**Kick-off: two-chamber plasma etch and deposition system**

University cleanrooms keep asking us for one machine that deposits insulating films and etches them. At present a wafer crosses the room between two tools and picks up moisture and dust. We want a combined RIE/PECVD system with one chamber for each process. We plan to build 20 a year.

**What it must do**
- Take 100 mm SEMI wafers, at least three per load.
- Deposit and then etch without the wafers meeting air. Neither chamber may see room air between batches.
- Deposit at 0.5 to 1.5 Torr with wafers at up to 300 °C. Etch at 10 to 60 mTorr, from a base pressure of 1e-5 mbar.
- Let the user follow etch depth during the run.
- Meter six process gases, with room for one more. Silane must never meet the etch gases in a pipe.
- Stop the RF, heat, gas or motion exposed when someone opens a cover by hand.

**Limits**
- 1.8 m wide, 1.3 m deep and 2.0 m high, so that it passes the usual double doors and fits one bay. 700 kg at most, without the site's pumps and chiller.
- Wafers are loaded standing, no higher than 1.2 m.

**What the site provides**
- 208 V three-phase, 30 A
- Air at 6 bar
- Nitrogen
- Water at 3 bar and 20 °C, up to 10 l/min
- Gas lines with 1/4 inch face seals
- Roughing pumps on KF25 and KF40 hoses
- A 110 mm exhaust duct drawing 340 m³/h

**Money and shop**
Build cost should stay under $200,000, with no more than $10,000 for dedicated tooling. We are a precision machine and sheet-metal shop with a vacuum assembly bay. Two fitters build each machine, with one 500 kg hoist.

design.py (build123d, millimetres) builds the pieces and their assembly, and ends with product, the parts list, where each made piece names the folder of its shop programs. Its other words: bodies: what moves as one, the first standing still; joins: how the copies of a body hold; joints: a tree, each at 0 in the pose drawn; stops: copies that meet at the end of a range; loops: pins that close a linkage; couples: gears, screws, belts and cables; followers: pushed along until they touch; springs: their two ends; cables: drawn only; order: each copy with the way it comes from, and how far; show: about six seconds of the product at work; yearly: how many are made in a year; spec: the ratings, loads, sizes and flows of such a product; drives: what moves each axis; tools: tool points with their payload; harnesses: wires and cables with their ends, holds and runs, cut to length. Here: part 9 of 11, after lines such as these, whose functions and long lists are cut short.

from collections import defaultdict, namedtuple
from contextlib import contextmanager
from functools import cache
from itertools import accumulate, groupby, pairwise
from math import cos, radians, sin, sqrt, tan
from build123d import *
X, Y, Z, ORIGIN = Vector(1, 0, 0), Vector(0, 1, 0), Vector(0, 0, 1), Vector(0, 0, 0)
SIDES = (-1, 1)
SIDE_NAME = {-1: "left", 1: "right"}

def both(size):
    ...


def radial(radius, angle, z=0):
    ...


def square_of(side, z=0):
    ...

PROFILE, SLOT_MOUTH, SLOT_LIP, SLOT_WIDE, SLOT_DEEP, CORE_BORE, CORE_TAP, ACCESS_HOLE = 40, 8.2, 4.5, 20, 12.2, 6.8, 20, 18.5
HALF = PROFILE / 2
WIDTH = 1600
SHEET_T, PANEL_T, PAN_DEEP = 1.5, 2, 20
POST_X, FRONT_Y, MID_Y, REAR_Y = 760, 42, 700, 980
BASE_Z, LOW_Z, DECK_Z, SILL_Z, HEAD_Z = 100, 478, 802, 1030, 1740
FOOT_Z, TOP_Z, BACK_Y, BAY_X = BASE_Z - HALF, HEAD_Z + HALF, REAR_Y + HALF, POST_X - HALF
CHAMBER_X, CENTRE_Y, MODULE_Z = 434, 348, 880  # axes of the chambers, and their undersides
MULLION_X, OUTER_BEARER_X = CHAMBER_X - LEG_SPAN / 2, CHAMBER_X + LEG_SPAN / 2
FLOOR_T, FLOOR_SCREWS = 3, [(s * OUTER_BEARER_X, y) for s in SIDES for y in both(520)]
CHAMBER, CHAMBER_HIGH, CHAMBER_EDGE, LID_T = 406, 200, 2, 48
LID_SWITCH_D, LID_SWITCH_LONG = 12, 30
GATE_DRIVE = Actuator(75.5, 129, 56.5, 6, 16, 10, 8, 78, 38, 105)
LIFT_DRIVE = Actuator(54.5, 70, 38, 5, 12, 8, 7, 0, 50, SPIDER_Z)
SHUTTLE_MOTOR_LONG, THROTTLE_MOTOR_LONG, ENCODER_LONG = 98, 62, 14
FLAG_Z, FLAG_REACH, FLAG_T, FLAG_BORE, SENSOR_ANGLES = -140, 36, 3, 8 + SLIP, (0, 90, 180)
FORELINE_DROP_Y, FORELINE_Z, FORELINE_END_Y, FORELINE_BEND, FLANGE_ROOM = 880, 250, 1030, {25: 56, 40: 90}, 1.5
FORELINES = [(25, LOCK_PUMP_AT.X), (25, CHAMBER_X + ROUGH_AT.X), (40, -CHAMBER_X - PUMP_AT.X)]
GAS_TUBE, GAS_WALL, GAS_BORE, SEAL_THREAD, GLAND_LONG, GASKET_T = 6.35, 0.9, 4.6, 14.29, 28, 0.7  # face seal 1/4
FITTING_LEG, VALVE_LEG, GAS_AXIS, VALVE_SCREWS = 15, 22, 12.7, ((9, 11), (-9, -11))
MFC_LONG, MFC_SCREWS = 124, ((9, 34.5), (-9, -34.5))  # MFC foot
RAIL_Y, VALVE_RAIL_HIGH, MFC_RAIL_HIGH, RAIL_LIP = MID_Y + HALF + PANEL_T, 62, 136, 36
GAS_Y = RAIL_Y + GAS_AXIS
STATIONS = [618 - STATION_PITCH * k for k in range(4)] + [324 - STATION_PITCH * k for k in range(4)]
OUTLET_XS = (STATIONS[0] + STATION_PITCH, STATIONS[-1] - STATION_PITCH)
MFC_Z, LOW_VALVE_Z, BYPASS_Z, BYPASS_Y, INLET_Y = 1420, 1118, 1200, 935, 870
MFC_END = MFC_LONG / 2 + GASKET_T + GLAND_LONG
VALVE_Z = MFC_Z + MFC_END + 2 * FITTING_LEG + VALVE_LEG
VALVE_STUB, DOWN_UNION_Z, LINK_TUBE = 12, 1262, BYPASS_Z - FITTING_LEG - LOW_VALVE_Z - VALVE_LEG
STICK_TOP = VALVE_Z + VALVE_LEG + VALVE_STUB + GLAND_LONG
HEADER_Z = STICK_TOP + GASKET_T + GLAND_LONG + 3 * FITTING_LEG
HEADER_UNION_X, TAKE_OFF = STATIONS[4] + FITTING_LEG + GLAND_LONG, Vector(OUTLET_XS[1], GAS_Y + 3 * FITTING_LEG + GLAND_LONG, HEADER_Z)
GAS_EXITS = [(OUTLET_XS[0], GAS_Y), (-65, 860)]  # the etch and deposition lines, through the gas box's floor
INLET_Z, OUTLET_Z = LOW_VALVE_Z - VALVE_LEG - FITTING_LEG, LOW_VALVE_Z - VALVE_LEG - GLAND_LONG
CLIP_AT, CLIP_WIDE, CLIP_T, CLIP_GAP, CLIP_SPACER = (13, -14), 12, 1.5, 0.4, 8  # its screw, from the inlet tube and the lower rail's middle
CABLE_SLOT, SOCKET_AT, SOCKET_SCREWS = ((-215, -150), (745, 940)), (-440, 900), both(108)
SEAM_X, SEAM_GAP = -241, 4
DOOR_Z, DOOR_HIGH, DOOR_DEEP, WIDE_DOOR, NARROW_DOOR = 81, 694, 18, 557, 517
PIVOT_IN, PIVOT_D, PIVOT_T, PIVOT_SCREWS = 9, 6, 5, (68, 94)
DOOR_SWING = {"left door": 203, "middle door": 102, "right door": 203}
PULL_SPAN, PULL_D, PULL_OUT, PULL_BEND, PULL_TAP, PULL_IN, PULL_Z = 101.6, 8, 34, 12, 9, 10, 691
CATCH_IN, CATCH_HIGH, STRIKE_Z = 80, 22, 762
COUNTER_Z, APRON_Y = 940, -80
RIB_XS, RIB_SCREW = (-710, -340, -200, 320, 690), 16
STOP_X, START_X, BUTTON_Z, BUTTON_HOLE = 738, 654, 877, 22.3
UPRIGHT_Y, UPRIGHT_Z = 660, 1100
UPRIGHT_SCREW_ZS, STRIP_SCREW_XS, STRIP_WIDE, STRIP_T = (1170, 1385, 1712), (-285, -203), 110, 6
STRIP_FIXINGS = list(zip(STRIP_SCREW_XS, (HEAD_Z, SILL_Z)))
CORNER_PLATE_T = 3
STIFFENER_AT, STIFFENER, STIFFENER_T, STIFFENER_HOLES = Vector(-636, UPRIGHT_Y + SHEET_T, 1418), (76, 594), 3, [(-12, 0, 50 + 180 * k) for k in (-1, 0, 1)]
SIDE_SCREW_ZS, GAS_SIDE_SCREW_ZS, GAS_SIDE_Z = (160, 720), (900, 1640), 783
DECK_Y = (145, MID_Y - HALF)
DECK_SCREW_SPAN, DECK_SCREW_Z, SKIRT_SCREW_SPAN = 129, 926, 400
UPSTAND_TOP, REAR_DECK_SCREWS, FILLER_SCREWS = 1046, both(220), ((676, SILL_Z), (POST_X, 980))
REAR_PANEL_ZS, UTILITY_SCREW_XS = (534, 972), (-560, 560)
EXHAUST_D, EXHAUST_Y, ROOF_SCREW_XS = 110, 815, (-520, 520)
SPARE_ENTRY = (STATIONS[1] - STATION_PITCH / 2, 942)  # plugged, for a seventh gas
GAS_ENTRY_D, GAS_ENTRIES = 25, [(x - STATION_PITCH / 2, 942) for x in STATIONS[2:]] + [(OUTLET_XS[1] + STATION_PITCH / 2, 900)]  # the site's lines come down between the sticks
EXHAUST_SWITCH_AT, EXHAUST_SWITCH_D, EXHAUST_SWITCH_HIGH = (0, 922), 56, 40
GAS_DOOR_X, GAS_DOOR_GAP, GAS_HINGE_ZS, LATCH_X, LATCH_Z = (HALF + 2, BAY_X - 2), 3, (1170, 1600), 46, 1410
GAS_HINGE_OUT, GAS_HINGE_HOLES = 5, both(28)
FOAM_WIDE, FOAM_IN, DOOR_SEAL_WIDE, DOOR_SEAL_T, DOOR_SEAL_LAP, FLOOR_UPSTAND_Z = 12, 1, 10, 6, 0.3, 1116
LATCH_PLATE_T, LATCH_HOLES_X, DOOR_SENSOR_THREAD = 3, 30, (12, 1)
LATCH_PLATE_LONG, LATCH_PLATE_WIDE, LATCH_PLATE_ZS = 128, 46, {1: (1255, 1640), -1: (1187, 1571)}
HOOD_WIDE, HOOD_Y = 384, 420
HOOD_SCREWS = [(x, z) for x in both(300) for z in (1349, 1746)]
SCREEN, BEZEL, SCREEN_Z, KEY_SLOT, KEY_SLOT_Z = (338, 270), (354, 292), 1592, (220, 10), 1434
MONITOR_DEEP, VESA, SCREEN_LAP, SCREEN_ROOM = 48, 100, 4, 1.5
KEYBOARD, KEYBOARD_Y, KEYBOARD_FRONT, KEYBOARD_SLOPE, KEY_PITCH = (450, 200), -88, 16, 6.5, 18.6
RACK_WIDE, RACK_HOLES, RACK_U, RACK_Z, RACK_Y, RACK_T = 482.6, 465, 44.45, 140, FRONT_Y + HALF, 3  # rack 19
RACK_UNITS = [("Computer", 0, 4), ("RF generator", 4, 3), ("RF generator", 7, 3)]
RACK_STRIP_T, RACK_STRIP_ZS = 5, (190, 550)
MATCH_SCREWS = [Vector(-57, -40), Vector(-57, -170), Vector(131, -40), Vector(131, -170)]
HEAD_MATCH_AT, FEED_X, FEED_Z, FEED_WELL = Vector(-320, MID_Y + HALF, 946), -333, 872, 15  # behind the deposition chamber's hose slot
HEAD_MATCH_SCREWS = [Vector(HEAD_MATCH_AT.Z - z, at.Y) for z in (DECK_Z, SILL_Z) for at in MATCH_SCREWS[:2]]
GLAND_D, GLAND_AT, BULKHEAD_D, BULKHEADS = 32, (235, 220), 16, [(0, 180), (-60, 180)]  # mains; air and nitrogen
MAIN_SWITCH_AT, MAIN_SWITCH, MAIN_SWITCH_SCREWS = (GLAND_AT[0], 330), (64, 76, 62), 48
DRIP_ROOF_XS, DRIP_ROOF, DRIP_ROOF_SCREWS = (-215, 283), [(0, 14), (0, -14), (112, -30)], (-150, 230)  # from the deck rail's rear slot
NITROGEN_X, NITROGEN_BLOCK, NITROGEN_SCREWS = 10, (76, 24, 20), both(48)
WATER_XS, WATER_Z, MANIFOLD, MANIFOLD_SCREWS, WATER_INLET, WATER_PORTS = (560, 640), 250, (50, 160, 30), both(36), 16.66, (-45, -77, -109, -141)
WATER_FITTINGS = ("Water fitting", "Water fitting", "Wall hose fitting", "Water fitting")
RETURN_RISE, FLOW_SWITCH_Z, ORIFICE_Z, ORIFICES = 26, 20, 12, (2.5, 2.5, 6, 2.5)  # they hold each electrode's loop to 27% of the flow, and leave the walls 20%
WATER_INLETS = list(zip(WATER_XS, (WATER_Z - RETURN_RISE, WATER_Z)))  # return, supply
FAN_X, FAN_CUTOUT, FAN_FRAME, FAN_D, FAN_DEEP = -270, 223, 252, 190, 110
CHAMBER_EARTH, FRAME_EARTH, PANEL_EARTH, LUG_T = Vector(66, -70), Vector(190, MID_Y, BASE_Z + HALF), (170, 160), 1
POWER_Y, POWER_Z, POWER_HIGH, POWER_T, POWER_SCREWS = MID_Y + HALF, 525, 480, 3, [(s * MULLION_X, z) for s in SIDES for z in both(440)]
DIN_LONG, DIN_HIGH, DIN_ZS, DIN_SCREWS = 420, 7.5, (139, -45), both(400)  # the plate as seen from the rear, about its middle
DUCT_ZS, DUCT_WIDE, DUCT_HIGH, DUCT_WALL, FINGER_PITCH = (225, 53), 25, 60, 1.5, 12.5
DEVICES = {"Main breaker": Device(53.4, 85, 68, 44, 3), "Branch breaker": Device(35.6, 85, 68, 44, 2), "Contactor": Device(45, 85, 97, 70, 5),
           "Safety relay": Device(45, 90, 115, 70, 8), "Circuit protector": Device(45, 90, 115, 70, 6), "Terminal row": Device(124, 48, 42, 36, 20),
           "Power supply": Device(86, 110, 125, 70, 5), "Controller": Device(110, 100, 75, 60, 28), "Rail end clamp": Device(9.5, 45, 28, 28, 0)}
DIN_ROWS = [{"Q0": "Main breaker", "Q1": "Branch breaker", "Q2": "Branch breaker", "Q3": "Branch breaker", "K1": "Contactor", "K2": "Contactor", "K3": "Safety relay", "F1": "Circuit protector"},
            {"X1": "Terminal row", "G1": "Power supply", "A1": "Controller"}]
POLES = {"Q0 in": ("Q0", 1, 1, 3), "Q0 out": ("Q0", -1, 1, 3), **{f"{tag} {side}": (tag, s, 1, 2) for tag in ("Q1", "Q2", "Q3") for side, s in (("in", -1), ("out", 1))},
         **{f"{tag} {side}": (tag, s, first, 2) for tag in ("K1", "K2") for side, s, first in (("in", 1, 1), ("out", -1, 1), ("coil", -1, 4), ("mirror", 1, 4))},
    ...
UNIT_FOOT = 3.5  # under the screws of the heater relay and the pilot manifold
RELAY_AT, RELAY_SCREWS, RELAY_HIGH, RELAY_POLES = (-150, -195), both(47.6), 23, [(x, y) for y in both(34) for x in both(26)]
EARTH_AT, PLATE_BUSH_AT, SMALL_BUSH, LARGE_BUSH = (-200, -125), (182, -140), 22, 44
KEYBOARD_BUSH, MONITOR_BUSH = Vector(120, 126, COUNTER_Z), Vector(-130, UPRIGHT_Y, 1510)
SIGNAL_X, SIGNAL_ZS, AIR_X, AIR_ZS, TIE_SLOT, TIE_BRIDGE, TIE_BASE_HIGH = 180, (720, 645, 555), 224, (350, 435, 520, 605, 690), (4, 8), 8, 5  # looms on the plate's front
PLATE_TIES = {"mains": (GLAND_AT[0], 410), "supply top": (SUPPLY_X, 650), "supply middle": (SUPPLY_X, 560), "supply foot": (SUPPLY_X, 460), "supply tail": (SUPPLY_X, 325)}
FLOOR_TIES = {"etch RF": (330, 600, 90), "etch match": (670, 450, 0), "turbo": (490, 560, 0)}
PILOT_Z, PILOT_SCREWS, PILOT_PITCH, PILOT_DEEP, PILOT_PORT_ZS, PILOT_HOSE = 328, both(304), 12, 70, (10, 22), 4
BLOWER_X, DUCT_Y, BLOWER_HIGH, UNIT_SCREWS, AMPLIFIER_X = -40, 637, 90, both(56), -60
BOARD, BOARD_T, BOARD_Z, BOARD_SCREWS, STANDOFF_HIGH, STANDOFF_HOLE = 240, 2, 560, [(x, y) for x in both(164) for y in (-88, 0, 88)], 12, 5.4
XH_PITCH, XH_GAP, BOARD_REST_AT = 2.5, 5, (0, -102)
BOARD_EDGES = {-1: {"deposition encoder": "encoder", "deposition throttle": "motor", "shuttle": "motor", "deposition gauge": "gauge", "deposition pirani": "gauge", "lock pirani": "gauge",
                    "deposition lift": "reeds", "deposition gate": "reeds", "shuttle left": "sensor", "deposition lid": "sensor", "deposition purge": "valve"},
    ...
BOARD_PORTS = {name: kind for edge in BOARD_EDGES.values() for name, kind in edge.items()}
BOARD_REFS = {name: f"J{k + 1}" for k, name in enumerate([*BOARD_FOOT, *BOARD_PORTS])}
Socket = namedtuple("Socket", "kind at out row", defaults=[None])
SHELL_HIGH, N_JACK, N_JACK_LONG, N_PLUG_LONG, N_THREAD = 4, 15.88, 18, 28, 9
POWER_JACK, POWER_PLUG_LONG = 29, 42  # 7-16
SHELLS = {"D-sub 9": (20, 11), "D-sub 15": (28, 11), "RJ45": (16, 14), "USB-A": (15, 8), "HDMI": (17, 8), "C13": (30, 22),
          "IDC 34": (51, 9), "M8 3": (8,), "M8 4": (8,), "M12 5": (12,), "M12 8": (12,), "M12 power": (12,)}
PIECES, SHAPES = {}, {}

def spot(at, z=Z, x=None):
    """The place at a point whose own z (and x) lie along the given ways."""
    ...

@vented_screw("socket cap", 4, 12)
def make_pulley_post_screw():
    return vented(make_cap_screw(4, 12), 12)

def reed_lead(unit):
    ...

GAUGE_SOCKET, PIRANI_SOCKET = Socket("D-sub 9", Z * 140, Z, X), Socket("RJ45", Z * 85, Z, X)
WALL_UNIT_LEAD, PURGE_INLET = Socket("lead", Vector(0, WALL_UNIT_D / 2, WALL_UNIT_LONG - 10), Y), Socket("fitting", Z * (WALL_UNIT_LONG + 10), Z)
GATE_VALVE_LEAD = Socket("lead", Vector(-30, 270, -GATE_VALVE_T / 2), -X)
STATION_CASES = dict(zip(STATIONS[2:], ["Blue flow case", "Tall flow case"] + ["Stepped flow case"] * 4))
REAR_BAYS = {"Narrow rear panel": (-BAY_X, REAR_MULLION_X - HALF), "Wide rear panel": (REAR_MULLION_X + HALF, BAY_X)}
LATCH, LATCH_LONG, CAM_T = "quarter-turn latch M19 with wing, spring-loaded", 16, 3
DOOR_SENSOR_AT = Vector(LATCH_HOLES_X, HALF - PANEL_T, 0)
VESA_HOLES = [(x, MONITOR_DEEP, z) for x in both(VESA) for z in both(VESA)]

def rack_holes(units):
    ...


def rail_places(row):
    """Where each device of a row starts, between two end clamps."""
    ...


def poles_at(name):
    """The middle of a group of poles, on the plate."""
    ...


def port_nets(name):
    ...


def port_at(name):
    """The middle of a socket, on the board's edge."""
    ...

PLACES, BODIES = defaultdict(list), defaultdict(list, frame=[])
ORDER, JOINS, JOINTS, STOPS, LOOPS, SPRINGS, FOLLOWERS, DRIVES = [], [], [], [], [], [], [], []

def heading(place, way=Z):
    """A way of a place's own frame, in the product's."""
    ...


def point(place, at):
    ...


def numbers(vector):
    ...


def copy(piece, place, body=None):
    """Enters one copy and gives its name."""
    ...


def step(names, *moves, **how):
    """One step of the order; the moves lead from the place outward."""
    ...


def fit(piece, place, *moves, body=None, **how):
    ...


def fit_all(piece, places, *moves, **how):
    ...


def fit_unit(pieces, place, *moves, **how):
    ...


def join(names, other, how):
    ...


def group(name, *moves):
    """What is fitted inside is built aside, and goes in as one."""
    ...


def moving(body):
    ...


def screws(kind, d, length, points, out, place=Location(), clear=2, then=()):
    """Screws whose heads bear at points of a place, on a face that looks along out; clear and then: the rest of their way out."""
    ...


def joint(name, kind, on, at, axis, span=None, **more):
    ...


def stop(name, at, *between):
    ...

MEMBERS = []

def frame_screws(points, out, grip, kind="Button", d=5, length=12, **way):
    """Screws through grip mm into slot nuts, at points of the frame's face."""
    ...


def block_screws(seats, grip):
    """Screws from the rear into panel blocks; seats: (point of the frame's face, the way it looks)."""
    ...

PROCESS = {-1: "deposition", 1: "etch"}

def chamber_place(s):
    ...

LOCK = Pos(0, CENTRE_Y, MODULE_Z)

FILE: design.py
# ---- Gas panel
def weld_line(start, way, parts, last=None):
    """Butt-welds parts one after another (orbital TIG). A part is a piece, or (piece, side): the way of a tee's branch, an elbow's exit or a valve's actuator."""
    at, names = Vector(start), []
    for piece, side in (part if isinstance(part, tuple) else (part, None) for part in parts):
        come = way
        if piece in ("Weld elbow", "Weld tribow"):
            place, at, way = spot(at + way * FITTING_LEG, -way, side), at + (way + side) * FITTING_LEG, side
        elif piece == "Weld tee":
            place, at = spot(at + way * FITTING_LEG, way, side), at + way * 2 * FITTING_LEG
        elif piece == "Gas valve":
            place, at = spot(at + way * VALVE_LEG, Z, side.cross(Z)), at + way * 2 * VALVE_LEG
        else:
            end = at + way * SHAPES[piece]().bounding_box().max.Z
            place, at = spot(end, -way) if piece.endswith("gland") and last else spot(at, way), end
        names.append(fit_unit([piece, piece + " dial"] if piece == "Line gauge" else [piece], place, *([come * 10] if last else []))[0])
        if last:
            join(names[-1], last, "weld")
        last = names[-1]
    return names


def gaskets(points):
    fit_all("Face seal gasket", [Location(at) for at in points], Z * 20)


def fit_hose_end(bead, out):
    fit("Face seal gasket", spot(bead, out), out * 5)
    fit("Female gland", spot(bead + out * GASKET_T, out), out * 60)


def base_screws(d, holes, x, zs):
    """From the front, into the rails' channels; those of the lower rail come in over the floor's upstand."""
    for z in zs:
        for dx, dz in holes:
            screws("Button", d, 8, [(x + dx, RAIL_Y - PANEL_T, z + dz)], -Y, then=[Z * -2 * dz, Y * -60] if z + dz < FLOOR_UPSTAND_Z else ())


def clip_seat(x):
    return Vector(x + CLIP_AT[0], RAIL_Y, LOW_VALVE_Z + CLIP_AT[1])


def fit_stick(x, case, bypass):
    """A flow controller with its valves and inlet, built aside."""
    at = lambda z, y=GAS_Y: Vector(x, y, z)
    upper, lower = MFC_Z + MFC_LONG / 2 + GASKET_T, MFC_Z - MFC_LONG / 2 - GASKET_T
    with group(f"gas stick {x}", Y * 300):
        fit_unit(("Stepped flow block" if case == "Stepped flow case" else "Flow block", case), Location(at(MFC_Z)))
        gaskets([at(upper - GASKET_T)])
        fit("Face seal gasket", Location(at(lower)), Z * -20)
        with group(f"gas outlet {x}", Z * 20):
            top = weld_line(at(upper), Z, ["Female gland", ("Weld tee", Y) if bypass else "Valve tube", ("Gas valve", Y), "Valve stub", "Female gland"])
        with group(f"gas inlet {x}", Z * -20):
            if bypass:
                low = weld_line(at(lower), -Z, ["Female gland", "Riser tube", ("Weld tee", Y), "Link tube", ("Gas valve", Y), ("Weld elbow", Y), "Supply tube", "Inlet gland"])
            else:
                gland = weld_line(at(lower), -Z, ["Female gland"])
                tube = fit("Inlet tube", Location(at(INLET_Z)), Z * -10)
                join(gland, tube, "weld")
                weld_line(at(INLET_Z, INLET_Y), Y, ["Inlet gland"], tube)
                join(tube, fit("Inlet clip", Location(at(clip_seat(x).Z)), in_place="opened"), "clamp")
        if bypass:
            foot = [("Weld tee", -Y), "Line gauge"] if x == STATIONS[2] else [("Weld elbow", -Y)]
            with group(f"gas bypass {x}", Y * 220):
                loop = weld_line(at(MFC_Z + MFC_END + FITTING_LEG, GAS_Y + FITTING_LEG), Y, ["Bypass arm", ("Weld elbow", -Z), "Bypass drop", ("Gas valve", -Y), *foot])
                back = weld_line(at(BYPASS_Z, BYPASS_Y - FITTING_LEG), -Y, ["Bypass arm"], loop[4])
            join(loop[0], top[1], "weld")
            join(back, low[2], "weld")
    base_screws(4, MFC_SCREWS, x, [MFC_Z])
    base_screws(5, VALVE_SCREWS, x, [VALVE_Z, LOW_VALVE_Z] if bypass else [VALVE_Z])
    if not bypass:
        fit("Clip spacer", spot(clip_seat(x), Y), X * 20, Y * 300)
        screws("Button", 5, 16, [clip_seat(x) + Y * (CLIP_SPACER + 2 * CLIP_T)], Y)


def weld_header(way, start, gland, corner, stations):
    """From the union: four stations' tees with their drops, a corner and the down tube. Gives the corner."""
    line = weld_line((start, GAS_Y, HEADER_Z), way, [gland, *[("Weld tee", -Z), "Header tube"] * len(stations), (corner, -Z), "Outlet tube", "Male gland"])
    for x, tee in zip(stations, line[1::2]):
        weld_line((x, GAS_Y, HEADER_Z - FITTING_LEG), -Z, ["Valve tube", "Male gland"], tee)
    return line[-3]


def fit_headers():
    """The etch gases leave by the valve under their down tube. The deposition gases leave by the take-off, and the valve under their down tube lets in purge nitrogen."""
    for x, foot in zip(OUTLET_XS, (["Male gland"], [("Weld elbow", Y), "Supply tube", "Inlet gland"])):
        with group(f"header valve {x}", Y * 300):
            weld_line((x, GAS_Y, DOWN_UNION_Z), -Z, ["Female gland", "Valve riser", ("Gas valve", Y), *foot])
        base_screws(5, VALVE_SCREWS, x, [LOW_VALVE_Z])
    gaskets([(x, GAS_Y, STICK_TOP) for x in STATIONS[2:]] + [(x, GAS_Y, DOWN_UNION_Z) for x in OUTLET_XS])
    with group("gas headers", Z * 14, Y * 30, Z * -8, Y * 300):
        corner = weld_header(-X, HEADER_UNION_X, "Female gland", "Weld tribow", STATIONS[4:])
        weld_line((TAKE_OFF.X, GAS_Y + FITTING_LEG, HEADER_Z), Y, ["Valve tube", "Male gland"], corner)
        fit("Blind gasket", spot((HEADER_UNION_X, GAS_Y, HEADER_Z), X), X * 20)  # it keeps silane from the etch gases
        with group("etch header", X * 20):
            weld_header(X, HEADER_UNION_X + GASKET_T, "Long gland", "Weld elbow", STATIONS[3::-1])
    fit_all("Face seal gasket", [Pos(x, GAS_Y, STICK_TOP) for x in STATIONS[:2]], Z * -20)
    fit_all("Face seal cap", [spot((x, GAS_Y, STICK_TOP), -Z) for x in STATIONS[:2]], Z * -20)
    fit_hose_end(Vector(*GAS_EXITS[0], OUTLET_Z), -Z)
    fit_hose_end(TAKE_OFF, Y)
    join(fit_all("Gas entry grommet", [spot((*at, SILL_Z + HALF + SHEET_T), -Z) for at in GAS_EXITS], Z * -60), "Gas box floor-1", "press")


def fit_gas_panel():
    floor = SILL_Z + HALF
    socket = Pos(*SOCKET_AT, floor + SHEET_T)
    with group("gas box floor", Z * 4, Y * -330):
        sheet = fit("Gas box floor", Pos(0, MID_Y, floor))
        join(fit_all("Clinch nut", [socket * spot((x, 0, -SHEET_T), -Z) for x in SOCKET_SCREWS], Z * -10), sheet, "press")
        fit("Floor grommet", Pos(0, 0, floor + SHEET_T), in_place="wound")
        fit("Service socket", socket, Z * 20)
        screws("Button", 5, 8, [(x, 0, 3) for x in SOCKET_SCREWS], Z, socket)
    frame_screws([(x, y, floor) for x in ROOF_SCREW_XS for y in (MID_Y, REAR_Y)], Z, SHEET_T)
    for piece, z, screw_zs in (("Valve rail", VALVE_Z, [0]), ("Controller rail", MFC_Z, both(76)), ("Valve rail", LOW_VALVE_Z, [0])):
        with group(f"gas rail {z:.0f}", Y * 60):
            rail = fit(piece, Pos(0, RAIL_Y, z))
            if z == LOW_VALVE_Z:
                join(fit_all("Clinch nut", [spot(clip_seat(x) - Y * PANEL_T, -Y) for x in STATIONS[4:]], Y * -RAIL_LIP), rail, "press")
        frame_screws([(s * POST_X, RAIL_Y - PANEL_T, z + dz) for s in SIDES for dz in screw_zs], Y, PANEL_T)
    for x, case in STATION_CASES.items():
        fit_stick(x, case, x in STATIONS[:4])
    fit_headers()


# ---- Covers
def on_spacers(piece, place, points, out):
    fit_all("Panel spacer", [spot(at, out) for at in points], out * 30)
    name = fit(piece, place, out * 60)
    frame_screws(points, out, PAN_DEEP, length=30)
    return name


def fit_counter():
    sill = MID_Y - HALF
    for s in SIDES:
        fit("Rear deck", Pos(s * CHAMBER_X, CENTRE_Y, COUNTER_Z), Z * 300)
        frame_screws([(s * CHAMBER_X + x, sill, SILL_Z) for x in REAR_DECK_SCREWS], -Y, SHEET_T)
    fit("Deck grommet", Pos(-CHAMBER_X, CENTRE_Y, COUNTER_Z), in_place="wound")


def fit_aprons():
    sill, middle = MID_Y - HALF, sum(DECK_Y) / 2
    for s in SIDES:
        edge = s * (CHAMBER_X + CHAMBER / 2)
        on_spacers("Side deck", spot((edge, middle, COUNTER_Z), Z, X * s), [(s * (POST_X + HALF), middle + y, DECK_Z) for y in both(SKIRT_SCREW_SPAN)], X * s)
        screws("Button", 5, 12, [(edge + s * SHEET_T, middle + y, DECK_SCREW_Z) for y in both(DECK_SCREW_SPAN)], X * s)
        fit("Corner filler", spot((s * POST_X, sill - SHEET_T / 2, COUNTER_Z), Z, X * s), Y * -30)
        frame_screws([(s * x, sill, z) for x, z in FILLER_SCREWS], -Y, SHEET_T)
        with group(f"{SIDE_NAME[s]} apron", Z * 40, Y * -250):
            sheet = fit(f"{SIDE_NAME[s].title()} apron", Pos(-WIDTH / 2 if s < 0 else SEAM_X + 1, 0, COUNTER_Z))
            join(fit_all("Apron rib", [Pos(x, 0, COUNTER_Z) for x in RIB_XS if s * (x - SEAM_X) > 0], X * s * WIDTH), sheet, "weld")
            join(fit("Apron end", Pos(s * (WIDTH - SHEET_T) / 2 - SHEET_T / 2, 0, COUNTER_Z), X * s * 20), sheet, "weld")  # TIG, ground flush
            if s > 0:
                seats = [spot((x, APRON_Y, BUTTON_Z), -Y, X) for x in (STOP_X, START_X)]
                body, head = step([copy("Stop button body", seats[0]), copy("Stop button head", seats[0], "stop button")], Y * -30)
                fit("Start button", seats[1], Y * -30)
                fit_all("Contact block", seats, Y * 30)
                join(fit("Small grommet", Location(KEYBOARD_BUSH), Z * 10), sheet, "press")
                joint("stop button", "slide", "frame", seats[0].position, Y, (0, 5), holds_by=[head, body])
    frame_screws([(x + RIB_SCREW, FRONT_Y + HALF, DECK_Z) for x in RIB_XS], Y, SHEET_T)
    join(fit_unit(("Keyboard case", "Keyboard keys"), Pos(0, KEYBOARD_Y, COUNTER_Z), Z * 60)[0], sheet, "rests")


def fit_uprights():
    face, screen = MID_Y - HALF, Pos(0, HOOD_Y, SCREEN_Z)
    fit("Seam strip", Pos(sum(STRIP_SCREW_XS) / 2, face, SILL_Z), Z * 800)
    frame_screws([(x, face, z) for x, z in STRIP_FIXINGS], -Y, STRIP_T, length=16)
    for s in SIDES:
        join(fit(f"{SIDE_NAME[s].title()} upright seal", Pos(SEAM_X, face, UPRIGHT_Z), Y * -10, Z * 700), nearest("Gas box post", X * s * POST_X), "glue")
    on_posts = [(s * POST_X, face, z) for s in SIDES for z in UPRIGHT_SCREW_ZS]
    fit_all("Panel spacer", [spot(at, -Y) for at in on_posts], Y * -30)
    fit_all("Strip spacer", [spot((x, face - STRIP_T, z), -Y) for x in STRIP_SCREW_XS for z in UPRIGHT_SCREW_ZS], Y * -20)
    with group("left upright", Y * -13, Z * 700):
        sheet = fit("Left upright", Pos(-WIDTH / 2, UPRIGHT_Y, UPRIGHT_Z))
        join(fit("Upright stiffener", Location(STIFFENER_AT), Y * 30), sheet, "weld")  # spot welds, before the face is brushed
    with group("right upright", Y * -13, Z * 700):
        with group("monitor housing"):
            hood = fit("Monitor hood", screen)
            join(fit_all("Clinch nut", [spot((x, UPRIGHT_Y - SHEET_T, z), -Y) for x, z in HOOD_SCREWS], Y * -10), hood, "press")
            for s in SIDES:
                join(fit("Hood cheek", screen * Pos(s * (HOOD_WIDE - SHEET_T) / 2), X * s * 20), hood, "weld")  # TIG, ground flush
            with group("monitor", Y * 100, Z * -20, Y * 200):
                bracket = fit("Monitor bracket", screen * Pos(0, MONITOR_DEEP))
                for s in SIDES:
                    nuts = [screen * spot((s * (HOOD_WIDE / 2 - SHEET_T - PANEL_T), MONITOR_DEEP + 16, z), X * -s) for z in both(VESA)]
                    join(fit_all("Clinch nut", nuts, X * -s * 10), bracket, "press")
                fit_unit(("Monitor case", "Monitor screen", "Monitor keys"), screen, Y * -30)
                screws("Button", 4, 8, [Vector(at) + Y * PANEL_T for at in VESA_HOLES], Y, screen)
            for s in SIDES:
                screws("Button", 5, 8, [(s * HOOD_WIDE / 2, MONITOR_DEEP + 16, z) for z in both(VESA)], X * s, screen)
        sheet = fit("Right upright", Pos(SEAM_X + 1, UPRIGHT_Y, UPRIGHT_Z), Y * 30)
        join(fit("Large grommet", spot(MONITOR_BUSH + Y * SHEET_T, Y), Y * 10), sheet, "press")
        screws("Button", 5, 8, [(x, UPRIGHT_Y + SHEET_T, z) for x, z in HOOD_SCREWS], Y)
    frame_screws(on_posts, -Y, PAN_DEEP, length=30)
    screws("Button", 5, 20, [(x, UPRIGHT_Y, z) for x in STRIP_SCREW_XS for z in UPRIGHT_SCREW_ZS], -Y)
    with group("roof", Z * 60):
        roof = fit("Roof", Pos(0, (MID_Y + REAR_Y) / 2, TOP_Z))
        join(fit_all("Gas entry grommet", [Pos(*at, TOP_Z) for at in GAS_ENTRIES], Z * 10), roof, "press")
        join(fit("Gas entry plug", Pos(*SPARE_ENTRY, TOP_Z), Z * 10), roof, "press")
        fit("Exhaust switch", Pos(*EXHAUST_SWITCH_AT, TOP_Z), Z * -20)
        fit("Bulkhead nut", spot((*EXHAUST_SWITCH_AT, TOP_Z + SHEET_T), -Z), Z * 20)
    frame_screws([(x, y, TOP_Z) for x in ROOF_SCREW_XS for y in (MID_Y, REAR_Y)], Z, SHEET_T)
    fit_all("Corner plate", [Pos(s * POST_X, MID_Y, TOP_Z + SHEET_T) for s in SIDES], Z * 20)
    screws("Button", 8, 16, [(s * POST_X, MID_Y, TOP_Z + SHEET_T + CORNER_PLATE_T) for s in SIDES], Z)


def fit_panels():
    for s in SIDES:
        middle = Vector(s * (POST_X + HALF), (MID_Y + REAR_Y) / 2, (SILL_Z + HEAD_Z) / 2)
        join(fit("Gas box side seal", spot(middle, X * s, Y), X * s * 30), nearest("Gas box post", middle), "glue")
        for piece, ys, z, zs, short in (("Side panel", (FRONT_Y, REAR_Y), DOOR_Z, SIDE_SCREW_ZS, 0), ("Gas box side", (MID_Y, REAR_Y), GAS_SIDE_Z, GAS_SIDE_SCREW_ZS, 1)):
            place = spot((s * WIDTH / 2, ys[s < 0] - s * (HALF - short), z), Z, Y * s)
            on_spacers(piece, place, [(s * (POST_X + HALF), y, z) for y in ys for z in zs], X * s)
    for piece, xs in REAR_BAYS.items():
        fit(piece, Pos(sum(xs) / 2, BACK_Y, (LOW_Z + SILL_Z) / 2), Y * 40)
        block_screws([((x, REAR_Y, z), out) for x, out in zip(xs, (X, -X)) for z in REAR_PANEL_ZS], PANEL_T)


def fit_gas_doors():
    for s in SIDES:
        name, axis = f"{SIDE_NAME[s]} gas door", Vector(s * BAY_X, BACK_Y + GAS_HINGE_OUT, 0)
        plates = [spot((s * HALF, REAR_Y, z), Z * s, X * s) for z in LATCH_PLATE_ZS[s]]
        with group(name + " stops", Y * 60):
            fit_all("Latch plate", plates)
            fit("Door sensor", plates[0] * spot(DOOR_SENSOR_AT, Y), Y * -10)
        frame_screws([point(place, Z * z) for place in plates for z in both(96)], X * s, LATCH_PLATE_T, then=[Y * -36])
        hinges, latch = [spot(axis + Z * z, Z * s, X * s) for z in GAS_HINGE_ZS], spot((s * LATCH_X, BACK_Y, LATCH_Z), Y, X * -s)
        holes = [Vector(s * (BAY_X - HALF), BACK_Y, z + dz) for z in GAS_HINGE_ZS for dz in GAS_HINGE_HOLES]
        with group(name, X * s * 1.5, Y * 60), moving(name):
            leaf = fit("Gas box door", spot((s * BAY_X, BACK_Y - PANEL_T / 2, SILL_Z + HALF), Z, X * s))
            join(fit_all("Clinch nut", [spot(at - Y * PANEL_T, -Y) for at in holes], Y * -10), leaf, "press")
            join(fit(name.capitalize() + " seal", Pos(0, BACK_Y - PANEL_T, SILL_Z + HALF), Y * -10), leaf, "glue")
            for place in hinges:
                step([copy("Frame leaf", place, "frame"), copy("Door leaf", place)], Y * 20)
            screws("Button", 5, 8, [at + Y * 3 for at in holes], Y)
            catch = step([copy("Latch housing", latch), copy("Latch wing", latch, name + " latch")], Y * 40)
            fit("Latch nut", latch * Pos(0, 0, -PANEL_T), Y * -30)
        frame_screws([at + X * s * PROFILE for at in holes], Y, 3)
        with moving(name + " latch"):
            cam = latch * Pos(0, 0, -LATCH_LONG - 0.1)
            fit("Latch cam", cam, Y * -4, X * s * 12, Y * -30)
            screws("Button", 4, 8, [Z * -CAM_T], -Z, cam, clear=30)
        joint(name, "hinge", "frame", axis + Z * LATCH_Z, Z * -s, (0, 170), after={name + " latch": 90})
        joint(name + " latch", "hinge", name, latch.position, Y, (0, 90), holds_by=catch)


def fit_doors():
    head, reach = DECK_Z - HALF, FRONT_Y - PIVOT_IN
    for name, left, width, s in (("left door", -WIDTH / 2, WIDE_DOOR, 1), ("middle door", SEAM_X + SEAM_GAP / 2, NARROW_DOOR, 1), ("right door", WIDTH / 2 - NARROW_DOOR, NARROW_DOOR, -1)):
        hung, free = (left, left + width)[::s]
        pivot = Vector(hung + s * PIVOT_IN, PIVOT_IN, 0)
        catch = fit("Door catch", Pos(free - s * CATCH_IN, FRONT_Y, head), Y * -60)
        frame_screws([(free - s * CATCH_IN, FRONT_Y, head)], -Z, 3, clear=CATCH_HIGH)
        with group(name, Y * -80):
            with moving(name):
                leaf = fit(name.capitalize(), Pos(left, 0, DOOR_Z))
                strike = fit("Door strike", Pos(free - s * CATCH_IN, SHEET_T, STRIKE_Z), Y * 30)
                join(strike, leaf, "weld")  # spot welds
                fit("Door pull", Pos(free - s * PULL_IN, 0, PULL_Z), Y * -20)
                screws("Button", 4, 8, [(free - s * PULL_IN, SHEET_T, PULL_Z + z) for z in both(PULL_SPAN)], Y)
            for pin, z, up in (("Lower pivot", FOOT_Z, Z), ("Upper pivot", head, -Z)):
                with group(f"{name} {pin.lower()}", up * -20):
                    plate = fit("Pivot plate", spot(pivot + Z * (z - PIVOT_T / 2), Z * s, X * s))
                    join(fit(pin, spot(pivot + Z * (z - PIVOT_T / 2) + up * PIVOT_T / 2, up), up * 10), plate, "press")
        for z in (FOOT_Z, head):
            frame_screws([pivot + (s * x, reach, z) for x in PIVOT_SCREWS], -Z, PIVOT_T, length=16, then=[Y * 60])
        joint(name, "hinge", "frame", pivot + Z * PULL_Z, Z * -s, (0, DOOR_SWING[name]))
        stop(name, 0, strike, catch)


# ---- Electrics and services
POWER = spot((0, POWER_Y + POWER_T, POWER_Z), Y, -X)


BOARD_PLACE, PILOT_PLACE = spot((0, POWER_Y - STANDOFF_HIGH, BOARD_Z), -Y, X), spot((0, POWER_Y, PILOT_Z), -Y, -X)
TAGS = {}


def fit_power_plate():
    with group("power plate", Y * 20, X * 140, Y * 300):
        plate = fit("Power plate", POWER)
        join(fit_all("Board standoff", [BOARD_PLACE * Pos(*at, -STANDOFF_HIGH) for at in BOARD_SCREWS], Y * 20), plate, "press")
        join(fit("Board rest", BOARD_PLACE * Pos(*BOARD_REST_AT, -STANDOFF_HIGH), Y * -20), plate, "glue")
        join(fit("Small grommet", POWER * Pos(*PLATE_BUSH_AT), Y * 10), plate, "press")
        TAGS["PE"], = screws("Cap", 6, 25, [(*EARTH_AT, -POWER_T)], -Z, POWER)
        for z in (0, 8):
            fit("Earth nut", POWER * Pos(*EARTH_AT, z), Y * 30)
        for z, row in zip(DIN_ZS, DIN_ROWS):
            rail = fit("DIN rail", POWER * Pos(0, z), Y * 20)
            screws("Button", 4, 8, [(at, z, 1) for at in DIN_SCREWS], Z, POWER)
            for tag, (piece, x) in rail_places(row).items():
                TAGS[tag] = fit(piece, POWER * Pos(x, z), X * -DIN_LONG)
            join([TAGS["start"], TAGS["end"]], rail, "clamp")
        for piece, z in zip(("Upper duct", "Middle duct"), DUCT_ZS):
            TAGS[z] = fit(piece, POWER * Pos(0, z), Y * 130)
            screws("Button", 4, 8, [(x, z, DUCT_WALL) for x in DIN_SCREWS], Z, POWER)
        fit("Heater relay", POWER * Pos(*RELAY_AT), Y * 30)
        screws("Button", 4, 6, [(x, 0, UNIT_FOOT) for x in RELAY_SCREWS], Z, POWER * Pos(*RELAY_AT), clear=RELAY_HIGH)
    frame_screws([(x, POWER_Y, POWER_Z + z) for x, z in POWER_SCREWS], Y, POWER_T)
    TAGS["frame PE"], = frame_screws([FRAME_EARTH], Z, 2 * LUG_T)  # on a toothed washer that cuts through the anodising
    fit("Drip roof", Pos(0, POWER_Y, DECK_Z), Y * 20, X * 140, Y * 300)
    frame_screws([(x, POWER_Y, DECK_Z) for x in DRIP_ROOF_SCREWS], Y, SHEET_T)
    fit("Pilot manifold", PILOT_PLACE, Y * -70)
    screws("Button", 4, 6, [(x, 0, UNIT_FOOT) for x in PILOT_SCREWS], Z, PILOT_PLACE)
    fit("Interface board", BOARD_PLACE, Y * -40)
    screws("Cap", 3, 6, [(*at, BOARD_T) for at in BOARD_SCREWS], Z, BOARD_PLACE)


def fit_lock_services():
    for piece, at, out in (("Cooling blower", Vector(BLOWER_X, MID_Y, DECK_Z + HALF), Z), ("Fibre amplifier", Vector(AMPLIFIER_X, MID_Y - HALF, SILL_Z), -Y)):
        fit(piece, spot(at, out, X), Y * -60)
        frame_screws([at + X * x for x in UNIT_SCREWS], out, 3, clear=12)
    under = Vector(NITROGEN_X, MID_Y, SILL_Z - HALF)
    fit("Nitrogen block", Location(under), Z * -20)
    frame_screws([under + X * x for x in NITROGEN_SCREWS], -Z, NITROGEN_BLOCK[2], length=30)


def fit_utility_panel():
    zs = (BASE_Z + HALF, LOW_Z - HALF)
    with group("utility panel", Y * 200):
        sheet = fit("Utility panel", Pos(0, BACK_Y, sum(zs) / 2))
        join(fit("Cabinet fan", spot((FAN_X, BACK_Y, sum(zs) / 2), Y, X), Y * (FAN_DEEP + 10)), sheet, "snap")
        earth = spot((PANEL_EARTH[0], BACK_Y, PANEL_EARTH[1]), Y)
        join(fit("Clinch nut", earth, Y * 10), sheet, "press")
        TAGS["panel PE"], = screws("Button", 5, 8, [Z * (-PANEL_T - LUG_T)], -Z, earth)
        for piece, nut, ports in (("Mains gland", "Gland nut", [GLAND_AT]), ("Bulkhead union", "Bulkhead nut", BULKHEADS)):
            fit_all(piece, [spot((x, BACK_Y, z), Y) for x, z in ports], Y * 20)
            fit_all(nut, [spot((x, BACK_Y - PANEL_T, z), Y) for x, z in ports], Y * -20)
        switch = spot((MAIN_SWITCH_AT[0], BACK_Y - PANEL_T, MAIN_SWITCH_AT[1]), Y, X)
        detent = [fit("Main switch", switch, Y * -20)]
        screws("Button", 4, 8, square_of(MAIN_SWITCH_SCREWS, PANEL_T), Z, switch)
        detent.append(fit("Main switch handle", switch, Y * 30, body="main switch"))
        joint("main switch", "hinge", "frame", switch.position, Y, (-90, 0), holds_by=detent)
        back, feed = (Pos(x, BACK_Y - PANEL_T, z) for x, z in WATER_INLETS)
        with group("return manifold", Y * -20):
            fit("Return manifold", back)
            fit_all("Flow switch", [back * spot((-MANIFOLD[0] / 2, y, FLOW_SWITCH_Z), -X) for y in WATER_PORTS], X * -30)
        fit("Water manifold", feed, Y * -20)
        screws("Button", 5, 12, [(x + dx, BACK_Y, z) for x, z in WATER_INLETS for dx in MANIFOLD_SCREWS], Y)
        step([copy(piece, Location(water_port(x, k))) for x in WATER_XS for k, piece in enumerate(WATER_FITTINGS)], Z * 20)
    block_screws([((x, REAR_Y, z), out) for x in UTILITY_SCREW_XS for z, out in zip(zs, (Z, -Z))], PANEL_T)
    for size, x in FORELINES:
        fit({25: "Small", 40: "Large"}[size] + " pipe grommet", spot((x, BACK_Y, FORELINE_Z), Y), in_place="opened")


def water_port(x, k):
    return Vector(x, BACK_Y - PANEL_T + WATER_PORTS[k], WATER_Z + MANIFOLD[2] / 2)


def fit_showerhead_match():
    """On the rails right behind the deposition chamber, so that its lead to the lid is short."""
    behind = spot(HEAD_MATCH_AT, -Y, -Z)
    fit("Showerhead match", behind, Y * 20, Z * -60, Y * 400)
    frame_screws([point(behind, at) for at in HEAD_MATCH_SCREWS], Y, PANEL_T, then=[Y * 170, Z * -60, Y * 300])


def fit_electrics():
    for s in SIDES:
        fit("Rack strip", spot((s * MULLION_X, RACK_Y + RACK_STRIP_T / 2, RACK_Z), Z, X * s), Y * 30)
        frame_screws([(s * MULLION_X, RACK_Y, z) for z in RACK_STRIP_ZS], Y, RACK_STRIP_T, length=16)
    for piece, start, units in RACK_UNITS:
        place = Pos(0, RACK_Y, RACK_Z + start * RACK_U)
        fit(piece, place, Y * -520)
        screws("Button", 5, 8, [(x, -RACK_T, z) for x, z in rack_holes(units)], -Y, place)
    fit("Matching network", chamber_place(1), Z * -110, Y * -400)
    screws("Button", 5, 12, [at - Z * PANEL_T for at in MATCH_SCREWS], -Z, chamber_place(1))


# ---- Wiring and pilot air
HARNESSES, MOUNT_STEPS = [], {}
Cable = namedtuple("Cable", "kind d amps loaded", defaults=[34])  # the cores after the loaded ones carry signals
SENSOR_CABLE, MAINS_CORD, BUS_CABLE = Cable("3x0.14 cable", 3.5, 0.05), Cable("3x1.5 mains cable", 7.1, 5.3), Cable("3x0.14 screened twisted bus cable", 4.2, 0.05)
COAX, AIR_HOSE = Cable("coax RG393, 50 ohm", 10, 0), Cable("grey PU hose 4x2.5", PILOT_HOSE, 0)
GUARD_CABLE = Cable("yellow 2x0.34 cable", 4.2, 0.05)
WATER_HOSE, WALL_HOSE = Cable("black PU water hose", 10, 0), Cable("blue PU water hose", 8, 0)
PORT_CABLES = {"motor": Cable("4x0.34 screened cable", 5.7, 1.5), "encoder": Cable("6x0.14 screened twisted-pair cable", 5.2, 0.1, 2), "gauge": Cable("4x0.14 screened cable", 4.5, 0.6, 2),
               "reeds": SENSOR_CABLE, "sensor": SENSOR_CABLE, "flow": Cable("grey 5x0.14 screened cable", 4.7, 0.2, 2), "fan": Cable("2x0.25 cable", 3.8, 0.75),
               "valve": Cable("2x0.25 cable", 3.8, 0.1), "lid": Cable("4x0.34 cable", 4.8, 1.5, 2)}
UNIT_PINS = {("gauge", "D-sub 9"): (4, 9, 1, 8), ("gauge", "RJ45"): (1, 2, 3, 5), ("flow", "D-sub 9"): (3, 4, 6, 2, 7)}
CORE_COLOURS, MAINS_COLOURS = ("white", "brown", "green", "yellow", "grey", "pink", "blue", "red"), ("black", "brown", "grey", "blue")  # DIN 47100
WIRE_D = {0.5: 1.7, 1.5: 3, 2.5: 3.7, 4: 4.2, 6: 4.8}
PLUG_LONG = {"C13": 44, "D-sub": 34, "M12": 40, "M8": 28, "HDMI": 30, "USB-A": 24, "RJ45": 22, "ferrule": 5}
SPRINGY_D, BEND_DS = 6, 8  # thinner cables keep the shape that they are dressed to; the others bend on so many diameters


def place_of(name):
    piece, number = name.rsplit("-", 1)
    return PLACES[piece][int(number) - 1]


def nearest(piece, at):
    return min((f"{piece}-{k + 1}" for k in range(len(PLACES[piece]))), key=lambda name: (place_of(name).position - at).length)

def plan_mounts():
    """Tie mounts are stuck on what stands so far at this step, while it is open."""
    MOUNT_STEPS.update({piece: ORDER[-1] for piece in PLACES if piece not in MOUNT_STEPS})


def bundle(cables):
    return 1.2 * sqrt(sum(cable.d ** 2 for cable in cables)) if cables[2:] else sum(cable.d for cable in cables)


def round_corners(points, radius):
    """The points between the two ends, with three in place of each corner."""
    points, way = [at for at, _ in groupby(points)], []
    for before, corner, after in zip(points, points[1:], points[2:]):
        legs = before - corner, after - corner
        reach = min(radius / tan(radians(legs[0].get_angle(legs[1])) / 2), *(0.45 * leg.length for leg in legs))
        start, stop = (corner + leg.normalized() * reach for leg in legs)
        way += [start, (start + stop) / 4 + corner / 2, stop] if reach > 8 else [corner]
    return way


class Harness:
    """A tree of runs between ends and ties. It is laid after a named copy, or at the step where its with block ends."""

    def __init__(self, name, **after):
        self.entry = {"name": name, **after, "ends": {}, "holds": {}, "runs": [], "wires": [], "cables": []}
        self.at, self.seats, self.ways, self.links, self.passing = {}, {}, [], defaultdict(list), defaultdict(list)

    def __enter__(self):
        return self

    def __exit__(self, *_):
        for name, out in self.seats.items():
            thickest = max(bundle(self.passing[frozenset((name, other))]) for other in self.links[name])
            self.at[name] += out * round(thickest / 2 + 0.1, 1)
            self.entry["holds"][name]["at"] = numbers(self.at[name])
        for start, points, stop, how in self.ways:
            cables = self.passing[frozenset((start, stop))]
            dressed = how.get("dressed", all(cable.d < SPRINGY_D and "hose" not in cable.kind for cable in cables))
            points = points if dressed else round_corners([self.at[start], *points, self.at[stop]], BEND_DS * max(cable.d for cable in cables))
            length = 0 if dressed else round(sum((b - a).length for a, b in pairwise([self.at[start], *points, self.at[stop]])) + len(points) / 2)
            self.entry["runs"].append({"via": [start, length, *map(numbers, points), stop], **how, "dressed": dressed})
        HARNESSES.append({"after": ORDER[-1]["put"][-1], **self.entry})

    def end(self, name, on, by, at, out, **more):
        self.at[name] = Vector(at) + out * PLUG_LONG.get(by.split()[0], 0)
        end = {"on": on, "by": by, "at": numbers(at), "along" if by == "strip" else "out": numbers(out), "keyed": by in SHELLS and "numbered sleeve", **more}
        self.entry["ends"][name] = {key: value for key, value in end.items() if value}
        return name

    def hold(self, name, at, along, **by):
        """A loose breakout, or a piece that grips the bundle."""
        self.at[name], self.entry["holds"][name] = Vector(at), {**by, "at": numbers(at), "along": numbers(along)}
        return name

    def plug(self, name, on, socket, **more):
        """An end at a socket or lead of a copy."""
        place = place_of(on)
        more |= {"row": numbers(heading(place, socket.row))} if socket.row else {}
        return self.end(name, on, socket.kind, point(place, socket.at + socket.out * SHELL_HIGH * (socket.kind in SHELLS)), heading(place, socket.out), **more)

    def fitting(self, name, piece, at, out, **more):
        return self.end(name, nearest(piece, at), "fitting", at, out, **more)

    def coax_plug(self, name, on, jack, body=None, then=()):
        place, (piece, long) = place_of(on) * spot(jack.at, jack.out), {"N": ("Coax plug", N_PLUG_LONG), "7-16": ("Feed plug", POWER_PLUG_LONG)}[jack.kind]
        return self.end(name, on, "solder", point(place, Z * long), heading(place), drawn=fit(piece, place, heading(place) * 15, *then, body=body))

    def port(self, name, **more):
        self.at[name] = point(BOARD_PLACE, port_at(name) + Z * 5)
        self.entry["ends"][name] = {"board": "Interface board-1", "ref": BOARD_REFS[name], "keyed": "numbered sleeve, and the length of its branch", **more}
        return name

    def poles(self, name):
        tag, side, _, _ = POLES[name]
        device = DEVICES[TAGS[tag].rsplit("-", 1)[0]]
        return self.end(name, TAGS[tag], "ferrule", point(POWER, poles_at(name)), Z * side, row=numbers(-X), pitch=round(device.wide / device.poles, 2))

    def lug(self, name, tag, out, layer=1):
        """A ring under the head of an earthing screw."""
        place = place_of(TAGS[tag])
        return self.end(name, TAGS[tag], "ring M5", point(place, Z * -LUG_T * layer), out, row=numbers(heading(place)))

    def tie(self, name, on, seat, out, along):
        """The bundle lies on a copy's face that looks along out."""
        self.seats[name] = out
        return self.hold(name, seat, along, tie=on)

    def on_mount(self, name, on, seat, out, along, body=None):
        mount = fit("Tie mount", spot(seat, out, along.cross(out)), out * 30, body=body)
        ORDER.insert(ORDER.index(MOUNT_STEPS[on.rsplit("-", 1)[0]]) + 1, ORDER.pop())
        join(mount, on, "glue")
        return self.tie(name, mount, Vector(seat) + out * TIE_BASE_HIGH, out, along)

    def on_frame(self, name, seat, out, along, mount=False):
        """Round a profile that the bundle follows, or on a mount where it crosses one."""
        off = lambda middle, way, length: (Vector(seat) - middle).cross(way).length + max(abs((Vector(seat) - middle).dot(way)) - length / 2, 0)
        member, _, way, *_ = min(MEMBERS, key=lambda member: off(*member[1:4]))
        return (self.on_mount if mount or abs(way.dot(along)) < 0.5 else self.tie)(name, member, seat, out, along)

    def on_plate(self, name, x, z):
        return self.on_mount(name, "Power plate-1", (x, POWER_Y + POWER_T, z), Y, Z)

    def on_bridge(self, name):
        x, z = PLATE_TIES[name]
        return self.tie(name, "Power plate-1", (x, POWER_Y + POWER_T, z), Y, Z)

    def on_sill(self, x):
        return self.on_frame("sill", (x, RAIL_FRONT, SILL_Z), -Y, Z)

    def on_deck_rail(self, x, side=-1):
        return self.on_frame("rail", (x, MID_Y + side * HALF, DECK_Z), Y * side, Z)

    def on_floor(self, name):
        x, y, turn = FLOOR_TIES[name]
        return self.tie(name, "Floor plate-1", (x, y, BASE_Z + HALF + FLOOR_T), Z, X if turn else Y)

    def on_controller_rail(self, x):
        return self.tie("controller rail", "Controller rail-1", (x, RAIL_Y, MFC_Z), Y, Z)

    def lay(self, *way, **how):
        """Ends and ties, with the points between them. A point's None is taken from the end or tie that it stands beside."""
        stops = [k for k, item in enumerate(way) if isinstance(item, str)]
        for first, last in pairwise(stops):
            start, *points, stop = way[first:last + 1]
            beside = [self.at[start if 2 * k < len(points) - 1 else stop] for k in range(len(points))]
            self.ways.append((start, [Vector(*(b if a is None else a for a, b in zip(at, near))) for at, near in zip(points, beside)], stop, how))
            self.links[start].append(stop)
            self.links[stop].append(start)

    def path(self, start, stop, come=None):
        onward = ([] if start == stop else next(filter(None, (self.path(name, stop, start) for name in self.links[start] if name != come)), None))
        return None if onward is None else [start, *onward]

    def carry(self, start, stop, cable):
        for run in pairwise(self.path(start, stop)):
            self.passing[frozenset(run)].append(cable)

    def cable(self, cable, start, stop, nets=(), pins=range(1, 35), far_pins=range(1, 35)):
        """pins: at its start; far_pins: at its stop."""
        colours = MAINS_COLOURS if "mains" in cable.kind else CORE_COLOURS
        cores = [[net, str(pin), str(far), "green-yellow" if net == "PE" else "blue" if net == "N" else colours[k % len(colours)], cable.amps if k < cable.loaded else 0.03]
                 for k, (net, pin, far) in enumerate(zip(nets, pins, far_pins))]
        self.entry["cables"].append({"kind": cable.kind, "d": cable.d, "from": start, "to": stop, **({"cores": cores} if cores else {"amps": cable.amps})})
        self.carry(start, stop, cable)

    def wire(self, net, start, stop, mm2, colour, amps):
        self.entry["wires"].append([net, start, stop, f"{mm2:g} mm2 {'green-yellow' if net == 'PE' else colour}", amps])
        self.carry(start.split(".")[0], stop.split(".")[0], Cable("wire", WIRE_D[mm2], amps))

    def unit(self, name, on, socket, *way, **more):
        """A unit's cable to its socket on the board, and its branch to a tie."""
        self.lay(self.plug(name + " unit", on, socket, **more), *way)
        self.cable(PORT_CABLES[BOARD_PORTS[name]], name + " unit", name, port_nets(name), UNIT_PINS.get((BOARD_PORTS[name], socket.kind), range(1, 9)))


UNDER_DECK, LOOM_Z, BASE_LOOM_Z = DECK_Z - HALF, DECK_Z - HALF - 10, BASE_Z + 12
RAIL_FRONT, RAIL_EDGE = MID_Y - HALF, MID_Y - 14
SENSOR_LEAD, LID_SWITCH_LEAD = Socket("lead", Z * -42, -Z), Socket("lead", Z * -LID_SWITCH_LONG, -Z)


def motor_lead(length):
    return Socket("lead", Vector(-21.15, 0, 8 - length), -X)


def wire_module(s):
    """One side's motors, gauges and switches: along the bearer, and down the power plate to the board's edge."""
    process, x, here = PROCESS[s], s * (MULLION_X - 16), chamber_place(s).position
    with Harness(process.title() + " side") as h:
        middle, rear = (h.on_frame(name, (x, y, UNDER_DECK), -Z, Y) for name, y in (("bearer middle", 420), ("bearer rear", 575)))
        outer, inner = (h.on_frame(name, (s * at, RAIL_EDGE, UNDER_DECK), -Z, X) for name, at in (("rail outer", 510), ("rail inner", 345)))
        ties = [h.tie(f"plate {z}", "Power plate-1", (s * SIGNAL_X, POWER_Y, z), -Y, Z) for z in SIGNAL_ZS]
        corner = (s * SIGNAL_X, POWER_Y - 9, LOOM_Z)
        h.lay(middle, rear, (x, 645, LOOM_Z), corner, *ties, cover="ties")
        h.lay(outer, inner, (s * 312, RAIL_EDGE, 776), (s * 280, 655, LOOM_Z), (s * 235, 655, LOOM_Z), corner, ties[0])
        for name in map(h.port, BOARD_EDGES[s]):
            h.lay([tie for tie in ties if h.at[tie].Z > h.at[name].Z + 14 * PORT_CABLES[BOARD_PORTS[name]].d][-1], (s * SIGNAL_X, None, None), name)
        below = lambda z, y: [(None, None, z), (x, y, z), (x, y, LOOM_Z)]
        h.unit(process + " gauge", process.title() + " gauge-1", GAUGE_SOCKET, *below(630, 385 - 105 * s), (rear, middle)[s > 0])
        for part in ("Lift", "Gate"):
            h.unit(f"{process} {part.lower()}", nearest(part + " cylinder", here), reed_lead({"Lift": LIFT_DRIVE, "Gate": GATE_DRIVE}[part]),
                   (None, 296, None), *([(x, 296, 654)] if part == "Gate" else []), (x, 296, LOOM_Z), middle)
        h.unit(process + " lid", nearest("Position sensor", here + (s * 160, 220, 200)), SENSOR_LEAD,
               (None, None, 915), (None, 625, 915), (s * 570, 660, 880), (s * 570, 660, 778), (s * 540, RAIL_EDGE, 780), outer)
        for name, angle in {-1: {"shuttle left": 180}, 1: {"shuttle right": 0, "shuttle home": 90}}[s].items():
            h.unit(name, nearest("Position sensor", point(LOCK, radial(FLAG_REACH, angle))), SENSOR_LEAD, (None, None, 730), (x, 480, LOOM_Z), rear)
        h.unit(process + " purge", nearest("Purge valve", here), WALL_UNIT_LEAD, (None, None, 888), (s * 540, 630, 888), (s * 562, 660, 870), (s * 562, 660, 778), (s * 540, RAIL_EDGE, 780), outer)
        throttle = process + " throttle", nearest("Throttle motor", here), motor_lead(THROTTLE_MOTOR_LONG - ENCODER_LONG)
        encoder = process + " encoder", throttle[1], motor_lead(THROTTLE_MOTOR_LONG)
        if s > 0:
            h.unit(*throttle, (440, None, None), (440, 630, 776), (385, RAIL_EDGE, 776), inner)
            h.unit(*encoder, (448, None, None), (448, 645, 776), (385, RAIL_EDGE, 776), inner)
            h.unit("etch pirani", "Wide range gauge-1", WALL_UNIT_LEAD, (None, None, 870), (420, 620, 776), (385, RAIL_EDGE, 776), inner)
            h.unit("foreline pirani", nearest("Pirani gauge", PLACES["KF25 cross"][0].position), PIRANI_SOCKET, (None, None, 315), (395, 640, 315), (395, 660, 560), (395, 660, 750), (385, RAIL_EDGE, 776), inner)
            h.unit("gate valve", "Gate valve body-1", GATE_VALVE_LEAD, (440, None, None), (385, RAIL_EDGE, 776), inner)
        else:
            h.unit(*throttle, (-435, None, None), (-435, 115, 768), (x, 115, 776), h.on_frame("bearer front", (x, 250, UNDER_DECK), -Z, Y), middle)
            h.unit(*encoder, (-443, None, None), (-443, 100, 768), (x, 100, 776), "bearer front")
            h.unit("deposition pirani", nearest("Pirani gauge", here), PIRANI_SOCKET, *below(695, 280), middle)
            h.unit("lock pirani", nearest("Pirani gauge", LOCK.position), PIRANI_SOCKET, (None, None, 750), (x, 480, LOOM_Z), rear)
            h.unit("shuttle", "Shuttle motor-1", motor_lead(SHUTTLE_MOTOR_LONG), (-60, None, None), (x, 480, LOOM_Z), rear)
